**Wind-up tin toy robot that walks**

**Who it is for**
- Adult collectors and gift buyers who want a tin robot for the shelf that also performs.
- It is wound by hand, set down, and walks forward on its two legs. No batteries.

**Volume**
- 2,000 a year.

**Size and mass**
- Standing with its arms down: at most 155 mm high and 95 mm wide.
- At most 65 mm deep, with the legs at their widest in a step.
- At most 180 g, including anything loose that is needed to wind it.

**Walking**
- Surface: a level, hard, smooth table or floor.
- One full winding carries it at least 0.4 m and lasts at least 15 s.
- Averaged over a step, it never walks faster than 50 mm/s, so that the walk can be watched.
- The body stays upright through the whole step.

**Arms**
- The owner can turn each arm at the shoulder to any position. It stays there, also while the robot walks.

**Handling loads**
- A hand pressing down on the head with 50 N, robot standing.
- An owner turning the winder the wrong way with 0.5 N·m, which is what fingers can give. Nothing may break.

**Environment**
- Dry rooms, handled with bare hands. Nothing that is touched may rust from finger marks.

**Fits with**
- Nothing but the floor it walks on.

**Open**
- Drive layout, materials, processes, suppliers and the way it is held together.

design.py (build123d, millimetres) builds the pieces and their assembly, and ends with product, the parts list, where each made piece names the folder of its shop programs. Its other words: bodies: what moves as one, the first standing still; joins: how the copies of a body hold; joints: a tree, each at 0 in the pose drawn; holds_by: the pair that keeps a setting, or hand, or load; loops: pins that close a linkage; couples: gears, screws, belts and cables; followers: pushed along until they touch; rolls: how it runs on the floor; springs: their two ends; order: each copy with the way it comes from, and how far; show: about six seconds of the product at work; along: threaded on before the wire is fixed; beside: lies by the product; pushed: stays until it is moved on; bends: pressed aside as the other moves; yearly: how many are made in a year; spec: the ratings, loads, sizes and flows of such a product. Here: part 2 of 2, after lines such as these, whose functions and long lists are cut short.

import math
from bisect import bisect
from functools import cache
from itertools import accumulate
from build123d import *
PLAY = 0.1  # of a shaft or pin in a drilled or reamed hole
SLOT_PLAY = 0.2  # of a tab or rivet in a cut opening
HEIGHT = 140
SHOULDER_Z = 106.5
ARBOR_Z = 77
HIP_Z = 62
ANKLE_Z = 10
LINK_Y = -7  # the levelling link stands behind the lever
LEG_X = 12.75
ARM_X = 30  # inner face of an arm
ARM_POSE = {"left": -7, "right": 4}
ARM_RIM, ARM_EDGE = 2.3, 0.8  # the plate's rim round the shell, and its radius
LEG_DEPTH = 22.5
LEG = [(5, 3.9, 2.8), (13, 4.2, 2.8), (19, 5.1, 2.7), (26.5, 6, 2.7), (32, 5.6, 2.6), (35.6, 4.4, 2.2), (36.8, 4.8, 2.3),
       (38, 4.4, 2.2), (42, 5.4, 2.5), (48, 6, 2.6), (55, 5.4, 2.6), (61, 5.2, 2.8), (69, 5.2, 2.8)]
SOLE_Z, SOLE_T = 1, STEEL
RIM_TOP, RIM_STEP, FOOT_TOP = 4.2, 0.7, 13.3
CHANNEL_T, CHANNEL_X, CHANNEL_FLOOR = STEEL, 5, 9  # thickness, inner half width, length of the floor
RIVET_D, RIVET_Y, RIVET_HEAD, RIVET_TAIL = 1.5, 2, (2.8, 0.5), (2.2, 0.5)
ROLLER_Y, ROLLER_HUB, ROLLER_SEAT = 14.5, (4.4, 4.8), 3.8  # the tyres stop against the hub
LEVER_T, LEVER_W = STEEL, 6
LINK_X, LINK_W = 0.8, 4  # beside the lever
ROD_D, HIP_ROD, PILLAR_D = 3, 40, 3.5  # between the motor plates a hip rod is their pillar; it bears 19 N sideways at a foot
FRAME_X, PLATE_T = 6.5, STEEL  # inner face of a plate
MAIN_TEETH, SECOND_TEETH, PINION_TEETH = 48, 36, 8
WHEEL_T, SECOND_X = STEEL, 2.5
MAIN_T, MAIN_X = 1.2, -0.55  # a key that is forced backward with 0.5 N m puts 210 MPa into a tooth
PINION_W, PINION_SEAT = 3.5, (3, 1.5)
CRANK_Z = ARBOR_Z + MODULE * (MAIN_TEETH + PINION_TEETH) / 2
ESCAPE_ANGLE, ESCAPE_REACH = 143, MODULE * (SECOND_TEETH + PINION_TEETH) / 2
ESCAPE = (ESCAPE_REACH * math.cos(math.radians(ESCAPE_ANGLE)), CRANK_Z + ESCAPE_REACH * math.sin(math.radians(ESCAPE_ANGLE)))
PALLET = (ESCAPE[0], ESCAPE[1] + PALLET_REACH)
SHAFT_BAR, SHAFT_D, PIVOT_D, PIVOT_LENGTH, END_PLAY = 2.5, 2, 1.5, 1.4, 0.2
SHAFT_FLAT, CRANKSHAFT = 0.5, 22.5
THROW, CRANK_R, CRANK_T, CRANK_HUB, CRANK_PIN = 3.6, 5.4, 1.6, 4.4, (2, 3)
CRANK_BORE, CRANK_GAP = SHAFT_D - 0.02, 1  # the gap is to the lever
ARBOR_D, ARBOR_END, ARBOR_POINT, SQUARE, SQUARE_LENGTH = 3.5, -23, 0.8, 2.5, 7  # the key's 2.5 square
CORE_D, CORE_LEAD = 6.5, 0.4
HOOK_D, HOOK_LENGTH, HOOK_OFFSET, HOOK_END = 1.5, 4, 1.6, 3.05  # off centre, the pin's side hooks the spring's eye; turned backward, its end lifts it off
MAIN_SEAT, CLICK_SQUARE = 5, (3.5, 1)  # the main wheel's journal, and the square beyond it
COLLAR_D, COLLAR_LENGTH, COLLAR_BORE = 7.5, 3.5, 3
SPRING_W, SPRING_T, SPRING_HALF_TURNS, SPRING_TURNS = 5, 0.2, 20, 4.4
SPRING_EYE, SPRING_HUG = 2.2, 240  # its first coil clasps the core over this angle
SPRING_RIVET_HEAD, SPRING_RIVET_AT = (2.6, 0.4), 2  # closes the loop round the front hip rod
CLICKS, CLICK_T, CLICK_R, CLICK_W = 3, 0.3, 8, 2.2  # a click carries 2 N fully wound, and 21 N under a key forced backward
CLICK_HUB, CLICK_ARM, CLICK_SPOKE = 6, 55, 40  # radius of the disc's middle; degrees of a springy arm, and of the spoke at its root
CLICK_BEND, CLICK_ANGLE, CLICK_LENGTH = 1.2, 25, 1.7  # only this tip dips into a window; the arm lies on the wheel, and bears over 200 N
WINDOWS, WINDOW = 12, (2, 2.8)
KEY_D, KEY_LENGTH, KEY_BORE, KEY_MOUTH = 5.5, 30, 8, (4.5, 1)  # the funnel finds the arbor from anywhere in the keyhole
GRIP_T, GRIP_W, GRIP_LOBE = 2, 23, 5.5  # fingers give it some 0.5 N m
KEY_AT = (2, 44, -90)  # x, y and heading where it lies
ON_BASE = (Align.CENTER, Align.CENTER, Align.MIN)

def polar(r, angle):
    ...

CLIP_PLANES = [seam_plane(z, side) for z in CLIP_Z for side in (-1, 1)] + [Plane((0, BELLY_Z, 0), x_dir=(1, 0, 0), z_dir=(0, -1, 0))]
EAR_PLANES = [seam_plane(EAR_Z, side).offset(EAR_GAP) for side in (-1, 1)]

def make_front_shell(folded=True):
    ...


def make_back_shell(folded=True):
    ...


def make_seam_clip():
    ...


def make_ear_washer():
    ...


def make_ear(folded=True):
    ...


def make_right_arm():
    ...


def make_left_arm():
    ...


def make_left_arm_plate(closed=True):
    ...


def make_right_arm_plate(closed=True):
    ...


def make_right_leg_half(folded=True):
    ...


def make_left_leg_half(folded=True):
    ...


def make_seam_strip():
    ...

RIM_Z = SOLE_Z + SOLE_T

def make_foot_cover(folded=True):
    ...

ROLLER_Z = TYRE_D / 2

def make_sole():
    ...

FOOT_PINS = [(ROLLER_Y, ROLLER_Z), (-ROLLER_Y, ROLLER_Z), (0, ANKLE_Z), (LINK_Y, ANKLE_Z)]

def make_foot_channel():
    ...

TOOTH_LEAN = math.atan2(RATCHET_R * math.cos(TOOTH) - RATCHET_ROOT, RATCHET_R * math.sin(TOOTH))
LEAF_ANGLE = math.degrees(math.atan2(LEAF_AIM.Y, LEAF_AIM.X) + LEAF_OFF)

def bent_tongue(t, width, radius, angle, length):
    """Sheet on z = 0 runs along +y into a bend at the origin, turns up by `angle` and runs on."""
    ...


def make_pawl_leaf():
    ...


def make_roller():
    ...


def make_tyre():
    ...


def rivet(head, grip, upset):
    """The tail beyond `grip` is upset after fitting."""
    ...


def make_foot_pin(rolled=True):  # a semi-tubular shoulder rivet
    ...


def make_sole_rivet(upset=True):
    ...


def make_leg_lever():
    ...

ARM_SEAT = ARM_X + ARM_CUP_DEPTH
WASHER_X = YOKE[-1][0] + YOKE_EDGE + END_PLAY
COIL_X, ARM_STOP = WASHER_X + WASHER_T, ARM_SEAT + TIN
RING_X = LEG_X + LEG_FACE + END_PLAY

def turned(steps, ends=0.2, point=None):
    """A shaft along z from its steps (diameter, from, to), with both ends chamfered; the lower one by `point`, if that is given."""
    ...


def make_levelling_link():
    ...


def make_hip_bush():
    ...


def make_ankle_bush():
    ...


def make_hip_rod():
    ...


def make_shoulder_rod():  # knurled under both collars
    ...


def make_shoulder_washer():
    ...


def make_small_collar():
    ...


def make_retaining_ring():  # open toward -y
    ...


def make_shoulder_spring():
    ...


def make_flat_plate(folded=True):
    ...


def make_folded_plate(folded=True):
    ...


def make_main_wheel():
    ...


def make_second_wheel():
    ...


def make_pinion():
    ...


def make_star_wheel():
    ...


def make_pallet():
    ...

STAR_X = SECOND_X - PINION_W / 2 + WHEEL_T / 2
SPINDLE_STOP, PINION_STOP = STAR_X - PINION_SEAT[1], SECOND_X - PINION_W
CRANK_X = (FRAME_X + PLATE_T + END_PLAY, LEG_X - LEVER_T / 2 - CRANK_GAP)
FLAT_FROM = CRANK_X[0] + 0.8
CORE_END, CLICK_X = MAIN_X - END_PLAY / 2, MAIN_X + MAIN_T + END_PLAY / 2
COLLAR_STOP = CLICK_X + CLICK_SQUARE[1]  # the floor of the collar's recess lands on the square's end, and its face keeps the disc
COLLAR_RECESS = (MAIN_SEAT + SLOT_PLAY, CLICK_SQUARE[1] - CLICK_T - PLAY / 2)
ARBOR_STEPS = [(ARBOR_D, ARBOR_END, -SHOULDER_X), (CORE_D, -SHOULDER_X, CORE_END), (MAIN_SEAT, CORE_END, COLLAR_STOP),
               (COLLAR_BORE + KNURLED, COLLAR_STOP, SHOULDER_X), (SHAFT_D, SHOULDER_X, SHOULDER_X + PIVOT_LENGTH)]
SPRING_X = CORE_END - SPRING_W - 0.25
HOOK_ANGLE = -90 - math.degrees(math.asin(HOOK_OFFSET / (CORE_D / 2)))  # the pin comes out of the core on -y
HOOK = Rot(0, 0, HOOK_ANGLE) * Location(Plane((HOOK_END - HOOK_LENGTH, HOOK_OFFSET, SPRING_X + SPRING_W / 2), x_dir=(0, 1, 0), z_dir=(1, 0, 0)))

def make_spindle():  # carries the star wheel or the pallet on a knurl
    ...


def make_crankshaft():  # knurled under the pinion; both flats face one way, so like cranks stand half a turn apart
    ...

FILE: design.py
def make_crank():
    hub = CRANK_X[1] - CRANK_X[0] - CRANK_T
    with BuildPart() as crank:
        Cylinder(CRANK_R, CRANK_T, align=ON_BASE)
        with BuildSketch():
            Circle(CRANK_HUB / 2)
        extrude(amount=-hub, taper=1)
        with BuildSketch(Plane.XY.offset(CRANK_T)):
            with Locations((0, THROW)):
                Circle(CRANK_PIN[0] / 2)
        extrude(amount=CRANK_PIN[1], taper=0.5)
        fillet(crank.edges().filter_by(Plane.XY).sort_by(Axis.Z)[-1], 0.3)
        with BuildSketch(Plane.XY.offset(-hub)):
            Circle(CRANK_BORE / 2)
        extrude(amount=FLAT_FROM - CRANK_X[0], mode=Mode.SUBTRACT)
        with BuildSketch(Plane.XY.offset(-hub)):
            Circle(CRANK_BORE / 2)
            with Locations((SHAFT_D / 2 - SHAFT_FLAT, 0)):
                Rectangle(SHAFT_D, SHAFT_D, align=(Align.MIN, Align.CENTER), mode=Mode.SUBTRACT)
        extrude(amount=hub + CRANK_T, mode=Mode.SUBTRACT)
    return crank.part


def make_arbor():  # knurled under its collar
    with BuildPart() as arbor:
        add(turned(ARBOR_STEPS, 0.3, ARBOR_POINT))
        chamfer(arbor.edges().filter_by(GeomType.CIRCLE).group_by(SortBy.RADIUS)[-1].sort_by(Axis.Z)[0], CORE_LEAD)
        for low, side, length in ((ARBOR_END, SQUARE, SQUARE_LENGTH), (CLICK_X, *CLICK_SQUARE)):
            with BuildSketch(Plane.XY.offset(low)):
                Circle(CORE_D / 2)
                Rectangle(side, side, mode=Mode.SUBTRACT)
            extrude(amount=length, mode=Mode.SUBTRACT)
        with Locations(HOOK):
            Cylinder(HOOK_D / 2, 2 * HOOK_LENGTH, align=ON_BASE, mode=Mode.SUBTRACT)
    return arbor.part


def make_hook_pin():
    return turned([(HOOK_D, 0, HOOK_LENGTH)], 0.15)


def make_arbor_collar():
    with BuildPart() as collar:
        Cylinder(COLLAR_D / 2, COLLAR_LENGTH, align=ON_BASE)
        chamfer(collar.edges().filter_by(GeomType.CIRCLE), 0.3)
        Cylinder(COLLAR_BORE / 2, COLLAR_LENGTH, align=ON_BASE, mode=Mode.SUBTRACT)
        Cylinder(COLLAR_RECESS[0] / 2, COLLAR_RECESS[1], align=ON_BASE, mode=Mode.SUBTRACT)
    return collar.part


CLICK_REACH = (CLICK_BEND + CLICK_T) * math.sin(math.radians(CLICK_ANGLE)) + CLICK_LENGTH * math.cos(math.radians(CLICK_ANGLE))
CLICK_ROOT = CLICK_REACH + PLAY / 2 - WINDOW[0] / 2  # a tip starts here and ends at its window's edge


def click_sketch(length):
    """The flat part of the ratchet disc, with tips that run `length` past their roots."""
    neck = CLICK_ROOT + 0.4
    inner, outer = (math.hypot(neck, CLICK_R + side * CLICK_W / 2) for side in (-1, 1))
    root, back = CLICK_ARM - 90, CLICK_ARM + CLICK_SPOKE - 90
    with BuildSketch() as arm:
        with BuildLine():
            Polyline((neck, CLICK_W / 2 - CLICK_R), (CLICK_ROOT - length, CLICK_W / 2 - CLICK_R), (CLICK_ROOT - length, -CLICK_W / 2 - CLICK_R), (neck, -CLICK_W / 2 - CLICK_R))
            RadiusArc((neck, -CLICK_W / 2 - CLICK_R), polar(outer, back), -outer)
            Polyline(polar(outer, back), polar(CLICK_HUB - 1, back), polar(CLICK_HUB - 1, root), polar(inner, root))
            RadiusArc(polar(inner, root), (neck, CLICK_W / 2 - CLICK_R), inner)
        make_face()
    with BuildSketch() as sketch:
        Circle(CLICK_HUB)
        with PolarLocations(0, CLICKS):
            add(arm.sketch)
        fillet([v for v in sketch.vertices() if any(math.dist((v.X, v.Y), polar(r, root + 360 * k / CLICKS)) < 0.01 for r in (CLICK_HUB, inner) for k in range(CLICKS))], 0.45)
        Rectangle(CLICK_SQUARE[0] + PLAY, CLICK_SQUARE[0] + PLAY, mode=Mode.SUBTRACT)
    return sketch.sketch


def make_ratchet_disc():
    with BuildPart() as disc:
        extrude(click_sketch(0), CLICK_T)
        with PolarLocations(0, CLICKS), Locations(Plane((CLICK_ROOT, -CLICK_R, CLICK_T), x_dir=(0, -1, 0), z_dir=(0, 0, -1))):
            add(bent_tongue(CLICK_T, CLICK_W, CLICK_BEND, CLICK_ANGLE, CLICK_LENGTH))
    return disc.part


# The spring's middle line: a coil that clasps the core and has the eye, half circles that grow evenly, a straight run, and a riveted loop round the pillar
ARBOR_TURN = 30  # as it rests; four teeth of the main wheel
SPRING_IN, SPRING_LAP = (CORE_D + SPRING_T) / 2, SPRING_T + 0.02
SPRING_START, SPRING_HEADING = Vector(polar(SPRING_IN, SPRING_HUG - 270)), Vector(polar(1, SPRING_HUG))
EYE_ANGLE = -90  # where the hook stands
LOOP_R = (PILLAR_D + SLOT_PLAY + SPRING_T) / 2
LOOP_DOWN, SPRING_RUN = polar(ARBOR_Z - HIP_Z, ARBOR_TURN)
LOOP_NECK = math.degrees(math.acos(SPRING_LAP / 2 / LOOP_R))
SPRING_TAIL = SPRING_RUN - polar(2 * LOOP_R, LOOP_NECK)[1]
SPRING_OUT = LOOP_DOWN - LOOP_R
SPRING_RADII = [SPRING_IN + (SPRING_OUT - SPRING_IN) * k / SPRING_HALF_TURNS for k in range(SPRING_HALF_TURNS)]
SPRING_RIVET = Plane((-SPRING_RIVET_AT, -SPRING_OUT - SPRING_LAP - SPRING_T / 2, SPRING_W / 2), x_dir=(1, 0, 0), z_dir=(0, 1, 0))


def make_mainspring():
    with BuildPart() as spring:
        with BuildSketch():
            with BuildLine() as line:
                last = JernArc(SPRING_START, SPRING_HEADING, SPRING_IN, -SPRING_HUG)
                for radius in SPRING_RADII[1:]:
                    last = JernArc(last @ 1, last % 1, radius, -180)
                last = Line(last @ 1, last @ 1 - Vector(SPRING_RUN, 0))
                last = JernArc(last @ 1, last % 1, LOOP_R, 180 + LOOP_NECK)
                last = JernArc(last @ 1, last % 1, LOOP_R, -LOOP_NECK)
                Line(last @ 1, last @ 1 + Vector(SPRING_TAIL, 0))
            trace(line.line, SPRING_T)
        extrude(amount=SPRING_W, dir=(0, 0, 1))
        with Locations(SPRING_RIVET):
            Cylinder((RIVET_D + PLAY) / 2, 2 * (SPRING_LAP + SPRING_T + PLAY), mode=Mode.SUBTRACT)
        with Locations(Plane((*polar(SPRING_IN - 0.1, EYE_ANGLE), SPRING_W / 2), z_dir=(*polar(1, EYE_ANGLE), 0))):
            Cylinder(SPRING_EYE / 2, 3 * SPRING_T, mode=Mode.SUBTRACT)
    return spring.part


def make_spring_rivet(upset=True):
    return rivet(SPRING_RIVET_HEAD, SPRING_LAP + SPRING_T, upset)


# ---------------------------------------------------------------- key
def key_socket():
    """The square for the arbor and its funnel, along +y from the key's mouth."""
    with BuildPart() as socket:
        with BuildSketch(Plane.XZ.offset(-KEY_BORE)):
            RectangleRounded(SQUARE + PLAY / 2, SQUARE + PLAY / 2, 0.1)
        extrude(amount=KEY_BORE, taper=-0.5)
        Cone(KEY_MOUTH[0] / 2, SQUARE / 2, KEY_MOUTH[1], align=ON_BASE, rotation=(-90, 0, 0))
    return socket.part


def make_key():  # die-cast in one piece
    with BuildPart() as key:
        Cylinder(KEY_D / 2, KEY_LENGTH, align=ON_BASE, rotation=(-90, 0, 0))
        fillet(key.edges().sort_by(Axis.Y)[-1], KEY_D / 2 - 0.5)
        with BuildSketch(mode=Mode.PRIVATE) as grip:
            with GridLocations(GRIP_W - 2 * GRIP_LOBE, 0, 2, 1):
                Circle(GRIP_LOBE)
            Rectangle(GRIP_W - 2 * GRIP_LOBE, 1.5 * GRIP_LOBE)
        for way in (-1, 1):
            extrude(grip.sketch.moved(Pos(0, KEY_LENGTH - 1)), way * GRIP_T / 2, taper=5)
        add(key_socket(), mode=Mode.SUBTRACT)
    return key.part


# ---------------------------------------------------------------- assembly
SIDES = {"left": -1, "right": 1}
BACK = Plane.XZ.location
FRONT = Plane((0, 0, 0), x_dir=(-1, 0, 0), z_dir=(0, 1, 0)).location


def facing(side, x, y=0, z=0, turn=0):
    """A piece at (x, y, z) with its own z toward the robot's right (1) or left (-1), turned about +x."""
    return Location((x, y, z), (turn, 0, 0)) * Plane((0, 0, 0), x_dir=(0, side, 0), z_dir=(side, 0, 0)).location


def on_arm(name, way, x):
    return facing(way * SIDES[name], x * SIDES[name], 0, SHOULDER_Z, ARM_POSE[name])


def arbor_point(x, turn, point):
    return list((facing(1, x, 0, ARBOR_Z, turn) * Pos(point)).position)


LEGS = [side * LEG_X for side in SIDES.values()]
ROLLERS = [(x, y, turn + math.degrees(TOOTH_LEAN)) for x in LEGS for y, turn in ((ROLLER_Y, 270), (-ROLLER_Y, 90 - LEAF_ANGLE))]
GAP = 180 / PINION_TEETH  # from a pinion's tooth to its gap
RINGS = [(side, side * RING_X, y, HIP_Z) for y in (0, LINK_Y) for side in (-1, 1)]
KEY_ROLL = math.degrees(math.asin((KEY_D - GRIP_T) / (GRIP_W - GRIP_T / 8)))
KEY = Location((*KEY_AT[:2], KEY_D / 2), KEY_AT[2]) * Rot(0, KEY_ROLL, 0)

if __name__ == "__main__":
    clip, ear_washer, ear, ring, coil = make_seam_clip(), make_ear_washer(), make_ear(), make_retaining_ring(), make_shoulder_spring()
    left_half, right_half, strip, lever, link = make_left_leg_half(), make_right_leg_half(), make_seam_strip(), make_leg_lever(), make_levelling_link()
    cover, sole, channel, leaf = make_foot_cover(), make_sole(), make_foot_channel(), make_pawl_leaf()
    roller, tyre, foot_pin, sole_rivet = make_roller(), make_tyre(), make_foot_pin(), make_sole_rivet()
    pinion, spindle, crank = make_pinion(), make_spindle(), make_crank()
    hip_rod, hip_bush, ankle_bush, collar, washer = make_hip_rod(), make_hip_bush(), make_ankle_bush(), make_small_collar(), make_shoulder_washer()
    assembly = Compound(children=[
        BACK * make_back_shell(),  # Back shell-1
        FRONT * make_front_shell(),  # Front shell-1
        *[BACK * plane.location * clip for plane in CLIP_PLANES],  # Seam clip
        *[BACK * plane.location * ear_washer for plane in EAR_PLANES],  # Ear washer
        *[BACK * plane.location * ear for plane in EAR_PLANES],  # Ear
        facing(1, 0, 0, SHOULDER_Z, 45) * make_shoulder_rod(),  # Shoulder rod-1
        *[facing(side, side * WASHER_X, 0, SHOULDER_Z) * washer for side in (-1, 1)],  # Shoulder washer
        *[facing(side, side * COIL_X, 0, SHOULDER_Z) * coil for side in (-1, 1)],  # Shoulder spring
        *[facing(side, side * ARM_STOP, 0, SHOULDER_Z) * collar for side in (-1, 1)],  # Small collar
        on_arm("left", 1, ARM_X + ARM_EDGE) * make_left_arm(),  # Left arm-1
        on_arm("right", 1, ARM_X + ARM_EDGE) * make_right_arm(),  # Right arm-1
        on_arm("left", -1, ARM_X + ARM_RIM) * make_left_arm_plate(),  # Left arm plate-1
        on_arm("right", -1, ARM_X + ARM_RIM) * make_right_arm_plate(),  # Right arm plate-1
        facing(1, -FRAME_X - PLATE_T) * make_flat_plate(),  # Flat plate-1
        facing(1, FRAME_X) * make_folded_plate(),  # Folded plate-1
        facing(1, 0, 0, ARBOR_Z, ARBOR_TURN) * make_arbor(),  # Arbor-1
        facing(1, 0, 0, ARBOR_Z, ARBOR_TURN) * HOOK * make_hook_pin(),  # Hook pin-1
        facing(1, SPRING_X, 0, ARBOR_Z, ARBOR_TURN) * make_mainspring(),  # Mainspring-1
        facing(1, SPRING_X, 0, ARBOR_Z, ARBOR_TURN) * SPRING_RIVET.location * make_spring_rivet(),  # Spring rivet-1
        facing(1, MAIN_X, 0, ARBOR_Z, ARBOR_TURN) * make_main_wheel(),  # Main wheel-1
        facing(1, CLICK_X, 0, ARBOR_Z, ARBOR_TURN) * make_ratchet_disc(),  # Ratchet disc-1
        facing(1, COLLAR_STOP - COLLAR_RECESS[1], 0, ARBOR_Z) * make_arbor_collar(),  # Arbor collar-1
        facing(1, 0, 0, CRANK_Z) * make_crankshaft(),  # Crankshaft-1
        facing(1, SECOND_X, 0, CRANK_Z, GAP) * pinion,  # Pinion-1
        facing(1, SECOND_X, 0, CRANK_Z, ESCAPE_ANGLE) * make_second_wheel(),  # Second wheel-1
        facing(1, SECOND_X + PINION_SEAT[1], 0, CRANK_Z) * collar,  # Small collar-3
        *[facing(side, side * (CRANK_X[1] - CRANK_T), 0, CRANK_Z, 90 - 90 * side) * crank for side in (-1, 1)],  # Crank
        *[facing(1, 0, *at) * spindle for at in (ESCAPE, PALLET)],  # Spindle
        facing(-1, STAR_X, *ESCAPE, ESCAPE_ANGLE + GAP) * pinion,  # Pinion-2
        facing(1, STAR_X - WHEEL_T, *ESCAPE, 90) * make_star_wheel(),  # Star wheel-1
        facing(1, SPINDLE_STOP, *PALLET) * make_pallet(),  # Pallet-1
        *[facing(1, 0, y, HIP_Z) * hip_rod for y in (0, LINK_Y)],  # Hip rod
        *[facing(*at) * ring for at in RINGS],  # Retaining ring
        *[facing(1, x - LEVER_T / 2) * lever for x in LEGS],  # Leg lever
        *[facing(1, x + LINK_X, LINK_Y, ANKLE_Z) * link for x in LEGS],  # Levelling link
        *[facing(1, x, LINK_Y, HIP_Z) * hip_bush for x in LEGS],  # Hip bush
        *[facing(1, x, LINK_Y, ANKLE_Z) * ankle_bush for x in LEGS],  # Ankle bush
        *[facing(-1, x - LEVER_T / 2) * left_half for x in LEGS],  # Left leg half
        *[facing(1, x + LEVER_T / 2) * right_half for x in LEGS],  # Right leg half
        *[Pos(x, 0, 0) * face * Pos(0, 0, LEG_DEPTH / 2) * strip for x in LEGS for face in (BACK, FRONT)],  # Seam strip
        *[Pos(x, 0, RIM_Z) * cover for x in LEGS],  # Foot cover
        *[Pos(x, 0, SOLE_Z) * sole for x in LEGS],  # Sole
        *[Pos(x, 0, RIM_Z) * leaf for x in LEGS],  # Pawl leaf
        *[Pos(x, 0, 0) * channel for x in LEGS],  # Foot channel
        *[Pos(x, y, SOLE_Z) * sole_rivet for x in LEGS for y in (RIVET_Y, -RIVET_Y)],  # Sole rivet
        *[facing(1, x - CHANNEL_X - CHANNEL_T, y, z) * foot_pin for x in LEGS for y, z in FOOT_PINS],  # Foot pin
        *[facing(1, x, y, ROLLER_Z, turn) * roller for x, y, turn in ROLLERS],  # Roller
        *[facing(side, x + side * ROLLER_HUB[1] / 2, y, ROLLER_Z) * tyre for x, y, _ in ROLLERS for side in (-1, 1)],  # Tyre
        KEY * make_key(),  # Key-1
    ])

# ---------------------------------------------------------------- product
ORANGE, YELLOW, RED, BLACK = "#ee7420 paint", "#dfbb1c paint", "#b3262c paint", "#141417 paint"
DC01, TURNING, WIRE, ZINC = "steel DC01", "free-cutting steel 11SMnPb30", "cold-heading steel C10C", "zinc steel"
X, LEFT, AHEAD, BEHIND, UP, DOWN = [1, 0, 0], [-1, 0, 0], [0, 1, 0], [0, -1, 0], [0, 0, 1], [0, 0, -1]
SWING = math.degrees(math.asin(THROW / (CRANK_Z - HIP_Z)))
CRANK_TORQUE = 6.2  # N mm, fully wound; a winding gives some 20 double steps
STRIDE = 2 * (HIP_Z - ANKLE_Z) * math.sin(math.radians(SWING))


def made(name, material, finish, **more):
    return {name: {"folder": name.lower().replace(" ", "_"), "material": material, "finish": finish, **more}}


def copies(name, *numbers):
    return [f"{name}-{n}" for n in numbers]


def put(names, way=None, travel=None, **more):
    return {"put": [names] if isinstance(names, str) else names, **({"from": way, "travel": travel} if way else {}), **more}


def leg(name):
    """Bodies, joins, joints, loops and steps of one leg with its foot."""
    side = SIDES[name]
    n, x = (3 + side) // 2, side * LEG_X
    lever, link, cover, sole, leaf, channel, left_half, right_half = (
        f"{piece}-{n}" for piece in ("Leg lever", "Levelling link", "Foot cover", "Sole", "Pawl leaf", "Foot channel", "Left leg half", "Right leg half"))
    bushes = [f"Hip bush-{n}", f"Ankle bush-{n}"]
    strips, rivets, rollers = (copies(piece, 2 * n - 1, 2 * n) for piece in ("Seam strip", "Sole rivet", "Roller"))
    pins, tyres = (copies(piece, *range(4 * n - 3, 4 * n + 1)) for piece in ("Foot pin", "Tyre"))
    ends = list(zip(("toe", "heel"), rollers, (tyres[:2], tyres[2:]), (ROLLER_Y, -ROLLER_Y)))
    return {
        "bodies": {f"{name} leg": [lever, left_half, right_half, *strips], f"{name} link": [link, *bushes], f"{name} foot": [cover, sole, leaf, channel, *rivets, *pins],
                   **{f"{name} {end} roller": [roller, *pair] for end, roller, pair, _ in ends}},
        "joins": [*[[half, strip, "stake"] for half in (left_half, right_half) for strip in strips], [cover, sole, "stake"],
                  *[[rivet, other, "stake"] for rivet in rivets for other in (channel, sole)], *[[pin, channel, "stake"] for pin in pins],
                  *[[bush_name, link, "press"] for bush_name in bushes],
                  *[[tyre, roller, "press"] for _, roller, pair, _ in ends for tyre in pair]],  # a tyre is stretched on
        "joints": [{"name": f"{name} hip", "type": "hinge", "on": "torso", "moves": f"{name} leg", "at": [x, 0, HIP_Z], "axis": X},
                   {"name": f"{name} ankle", "type": "hinge", "on": f"{name} leg", "moves": f"{name} foot", "at": [x, 0, ANKLE_Z], "axis": X},
                   {"name": f"{name} link", "type": "hinge", "on": "torso", "moves": f"{name} link", "at": [x + LINK_X, LINK_Y, HIP_Z], "axis": X},
                   *[{"name": f"{name} {end} roller", "type": "hinge", "on": f"{name} foot", "moves": f"{name} {end} roller", "at": [x, y, ROLLER_Z], "axis": X}
                     for end, _, _, y in ends]],
        "loops": [{"between": [f"{name} leg", "crank"], "type": "slot", "at": [x, 0, CRANK_Z + side * THROW], "axis": X, "along": UP},
                  {"between": [f"{name} link", f"{name} foot"], "at": [x + LINK_X, LINK_Y, ANKLE_Z], "axis": X}],
        "bends": [[leaf, roller] for roller in rollers],
        "wheels": [[f"{name} {end} roller", pair[0]] for end, _, pair, _ in ends],
        "order": [*[{"group": f"{name} {end} roller", "steps": [put(roller), put(pair[0], LEFT, 6), put(pair[1], X, 6)]} for end, roller, pair, _ in ends],
                  {"group": f"{name} link", "steps": [put(link), put(bushes[1], LEFT, 12)]},
                  {"group": f"{name} leg", "steps": [
                      put(sole), put(leaf, UP, 10), put(channel, UP, 15), put(rivets, DOWN, 8),
                      put(f"@{name} toe roller", UP, 15), put(f"@{name} heel roller", path=[[0, -0.5, 0], [0, 0, 0.5], [0, -15, 10]]), put(pins[:2], LEFT, 20),
                      put(f"@{name} link", UP, 10), put(lever, UP, 10), put(pins[2:], LEFT, 20),
                      put(cover, UP, 105), put(bushes[0], LEFT, 12),
                      *[put(half, path=[[way, 0, 8], [15 * way, 0, 0]], turn={"at": [x + way * LEG[1][1], 0, FOOT_TOP], "axis": AHEAD, "angle": 7 * way})
                        for half, way in ((left_half, -1), (right_half, 1))],
                      put(strips[0], BEHIND, 15), put(strips[1], AHEAD, 20)]},
                  put(f"@{name} leg", [side, 0, 0], 30)]}


legs = [leg(name) for name in SIDES]
CLIPS, WASHERS, EARS = copies("Seam clip", 1, 2, 3, 4, 5), copies("Ear washer", 1, 2), copies("Ear", 1, 2)

OUTWARD = [[plane.z_dir.X, 0, plane.z_dir.Y] for plane in CLIP_PLANES + 2 * EAR_PLANES]
RODS_OF_RINGS = copies("Hip rod", 1, 1, 2, 2)

product = {
    "name": "Clockwork tin walking robot",
    "yearly": 2000,
    "pieces": {
        **made("Back shell", DC01, ORANGE, set=True), **made("Front shell", DC01, ORANGE, set=True),
        **made("Seam clip", DC01, BLACK), **made("Ear washer", DC01, BLACK), **made("Ear", DC01, RED, set=True),
        **made("Left arm", DC01, YELLOW), **made("Right arm", DC01, YELLOW),
        **made("Left arm plate", DC01, YELLOW, set=True), **made("Right arm plate", DC01, YELLOW, set=True),
        **made("Shoulder rod", TURNING, ZINC), **made("Small collar", "brass C360", "brass"), **made("Shoulder spring", "stainless steel 304", "stainless steel"),
        **made("Flat plate", DC01, ZINC, set=True), **made("Folded plate", DC01, ZINC, set=True),
        **made("Arbor", TURNING, "steel"), **made("Arbor collar", "brass C360", "brass"),
        **made("Mainspring", "spring steel", "blackened steel", flexible=True), **made("Ratchet disc", "spring steel", "blackened steel", flexible=True),
        **made("Main wheel", "structural steel S355", "steel"), **made("Second wheel", DC01, "steel"), **made("Star wheel", DC01, "steel"), **made("Pallet", "brass C260", "brass"),
        **made("Pinion", "brass C360", "brass"), **made("Crankshaft", TURNING, "steel"), **made("Spindle", TURNING, "steel"),
        **made("Crank", "acetal (POM)", "white plastic"), **made("Hip rod", TURNING, ZINC), **made("Spring rivet", WIRE, ZINC, set=True),
        **made("Leg lever", DC01, ZINC), **made("Levelling link", DC01, ZINC),
        **made("Hip bush", "brass C360", "brass"), **made("Ankle bush", "brass C360", "brass"),
        **made("Left leg half", DC01, BLACK, set=True), **made("Right leg half", DC01, BLACK, set=True), **made("Seam strip", DC01, BLACK),
        **made("Foot cover", DC01, BLACK, set=True), **made("Sole", DC01, BLACK), **made("Foot channel", DC01, ZINC),
        **made("Pawl leaf", "phosphor bronze", "bronze", flexible=True), **made("Sole rivet", WIRE, ZINC, set=True), **made("Foot pin", WIRE, ZINC, set=True),
        **made("Roller", "acetal (POM)", "black plastic"), **made("Tyre", "rubber NR", "black rubber"),
        **made("Key", "zinc", "nickel"),
        "Retaining ring": {"bought": "DIN6799 2.3"}, "Shoulder washer": {"bought": "ISO7089 M2.5"}, "Hook pin": {"bought": "ISO2338 1.5x4"}},
    "bodies": {
        "torso": ["Back shell-1"], "left arm": ["Left arm-1", "Left arm plate-1"], "right arm": ["Right arm-1", "Right arm plate-1"],
        "arbor": ["Arbor-1", "Hook pin-1", "Ratchet disc-1", "Arbor collar-1"], "main wheel": ["Main wheel-1"],
        "crank": ["Crankshaft-1", "Pinion-1", "Second wheel-1", "Small collar-3", "Crank-1", "Crank-2"],
        "escape": ["Spindle-1", "Pinion-2", "Star wheel-1"], "pallet": ["Spindle-2", "Pallet-1"], **legs[0]["bodies"], **legs[1]["bodies"]},
    "joins": [  # between sheets, "stake" is a tab folded over
        *[[shell, clip, "stake"] for shell in ("Back shell-1", "Front shell-1") for clip in CLIPS + WASHERS],
        *[[ear, washer, "stake"] for ear, washer in zip(EARS, WASHERS)],
        ["Left arm plate-1", "Left arm-1", "crimp"], ["Right arm plate-1", "Right arm-1", "crimp"],
        ["Folded plate-1", "Flat plate-1", "stake"], ["Flat plate-1", "Back shell-1", "stake"], ["Folded plate-1", "Back shell-1", "stake"],
        ["Spring rivet-1", "Mainspring-1", "stake"],
        *[[f"Retaining ring-{k + 1}", rod_name, "snap"] for k, rod_name in enumerate(RODS_OF_RINGS)],
        ["Small collar-1", "Shoulder rod-1", "press"], ["Small collar-2", "Shoulder rod-1", "press"], ["Small collar-3", "Crankshaft-1", "press"],
        ["Hook pin-1", "Arbor-1", "press"], ["Arbor collar-1", "Arbor-1", "press"], ["Pinion-1", "Crankshaft-1", "press"], ["Second wheel-1", "Pinion-1", "press"],
        ["Crank-1", "Crankshaft-1", "press"], ["Crank-2", "Crankshaft-1", "press"],  # a push fit: the flat drives it and the lever keeps it on
        ["Pinion-2", "Spindle-1", "press"], ["Star wheel-1", "Pinion-2", "press"], ["Pallet-1", "Spindle-2", "press"],
        *legs[0]["joins"], *legs[1]["joins"]],
    "joints": [
        {"name": "crank", "type": "hinge", "on": "torso", "moves": "crank", "at": [0, 0, CRANK_Z], "axis": X},
        {"name": "main wheel", "type": "hinge", "on": "torso", "moves": "main wheel", "at": [0, 0, ARBOR_Z], "axis": X},
        {"name": "wind", "type": "hinge", "on": "main wheel", "moves": "arbor", "at": [0, 0, ARBOR_Z], "axis": X, "holds_by": ["Ratchet disc-1", "Main wheel-1"]},
        {"name": "escape", "type": "hinge", "on": "torso", "moves": "escape", "at": [0, *ESCAPE], "axis": X},
        {"name": "pallet", "type": "hinge", "on": "torso", "moves": "pallet", "at": [0, *PALLET], "axis": X},
        *[{"name": f"{name} shoulder", "type": "hinge", "on": "torso", "moves": f"{name} arm", "at": [side * ARM_X, 0, SHOULDER_Z], "axis": X,
           "holds_by": [f"Shoulder spring-{(3 + side) // 2}", f"{name.capitalize()} arm plate-1"]} for name, side in SIDES.items()],
        *legs[0]["joints"], *legs[1]["joints"]],
    "loops": legs[0]["loops"] + legs[1]["loops"],
    "couples": [{"follows": "main wheel", "drive": "crank", "ratio": -PINION_TEETH / MAIN_TEETH, "between": ["Main wheel-1", "Pinion-1"]},
                {"follows": "escape", "drive": "crank", "ratio": -SECOND_TEETH / PINION_TEETH, "between": ["Pinion-2", "Second wheel-1"]}],
    "followers": [{"joint": "pallet", "between": ["Pallet-1", "Star wheel-1"], "pushed": True}],
    "bends": [["Ratchet disc-1", "Main wheel-1"], *legs[0]["bends"], *legs[1]["bends"]],
    "springs": [{"copy": "Mainspring-1", "from": ["torso", arbor_point(SPRING_X + SPRING_W / 2, ARBOR_TURN, (0, -SPRING_OUT - SPRING_LAP))],
                 "to": ["arbor", arbor_point(SPRING_X + SPRING_W / 2, ARBOR_TURN, SPRING_START)]},
                *[{"copy": f"Shoulder spring-{(3 + side) // 2}", "from": ["torso", [side * COIL_X, 0, SHOULDER_Z]], "to": [f"{name} arm", [side * ARM_SEAT, 0, SHOULDER_Z]]}
                  for name, side in SIDES.items()]],
    "rolls": {"along": AHEAD, "wheels": legs[0]["wheels"] + legs[1]["wheels"]},
    "beside": ["Key-1"],  # the key is put on the arbor to wind, and stays behind when the robot walks
    "order": [
        {"group": "spring", "steps": [put("Mainspring-1"), put("Spring rivet-1", [0, *polar(1, ARBOR_TURN - 90)], 5)]},
        {"group": "arbor", "steps": [put("Arbor-1"), put("Hook pin-1", [0, *polar(1, ARBOR_TURN + HOOK_ANGLE)], 6),
                                     put("Main wheel-1", X, 12), put("Ratchet disc-1", X, 12), put("Arbor collar-1", X, 12), put("@spring", LEFT, 25)]},
        {"group": "crankshaft", "steps": [put("Crankshaft-1"), put("Pinion-1", X, 16), put("Second wheel-1", X, 16), put("Small collar-3", X, 12)]},
        {"group": "escape", "steps": [put("Spindle-1"), put("Pinion-2", X, 15), put("Star wheel-1", LEFT, 15)]},
        {"group": "pallet", "steps": [put("Spindle-2"), put("Pallet-1", X, 12)]},
        {"group": "arms", "steps": [
            put("Shoulder rod-1"), put("Shoulder washer-1", LEFT, 10), put("Shoulder washer-2", X, 10), put("Shoulder spring-1", LEFT, 10), put("Shoulder spring-2", X, 10),
            put("Left arm plate-1", LEFT, 10), put("Right arm plate-1", X, 10), put("Small collar-1", LEFT, 8), put("Small collar-2", X, 8),
            put("Left arm-1", LEFT, 10), put("Right arm-1", X, 10)]},
        put("Flat plate-1"), put(copies("Hip rod", 1, 2), X, 25),
        put("@arbor", X, 45), put("@escape", X, 20), put("@pallet", X, 20), put("@crankshaft", X, 25),
        put("Folded plate-1", X, 25), put("Crank-1", LEFT, 20), put("Crank-2", X, 10),
        *legs[0]["order"], *legs[1]["order"], put(copies("Retaining ring", 1, 2, 3, 4), UP, 6),
        put("Back shell-1", BEHIND, 45), put("@arms", AHEAD, 45), put("Front shell-1", AHEAD, 45),
        *[put(name, way, 2.8) for name, way in zip(CLIPS + WASHERS + EARS, OUTWARD)],
        put("Key-1", UP, 20)],
    "show": [{"move": {"left shoulder": 70, "right shoulder": 30}, "seconds": 0.7},
             {"move": {"wind": 360 * SPRING_TURNS}, "seconds": 0.8},
             {"move": {"left shoulder": -20}, "seconds": 0.5},
             {"move": {"crank": 6 * 360, "roll": 12 * STRIDE}, "seconds": 4, "steady": True}],
    "spec": {"size": [82, None, HEIGHT], "grams": 160,
             "loads": [{"on": "Back shell-1", "newtons": 50, "way": DOWN, "at": [0, -1, HEIGHT]}],  # a hand on its head
             "work": [{"drive": "crank", "by": "spring", "out": f"{name} hip", "travel": 2 * SWING, "rated": CRANK_TORQUE} for name in SIDES]},
}
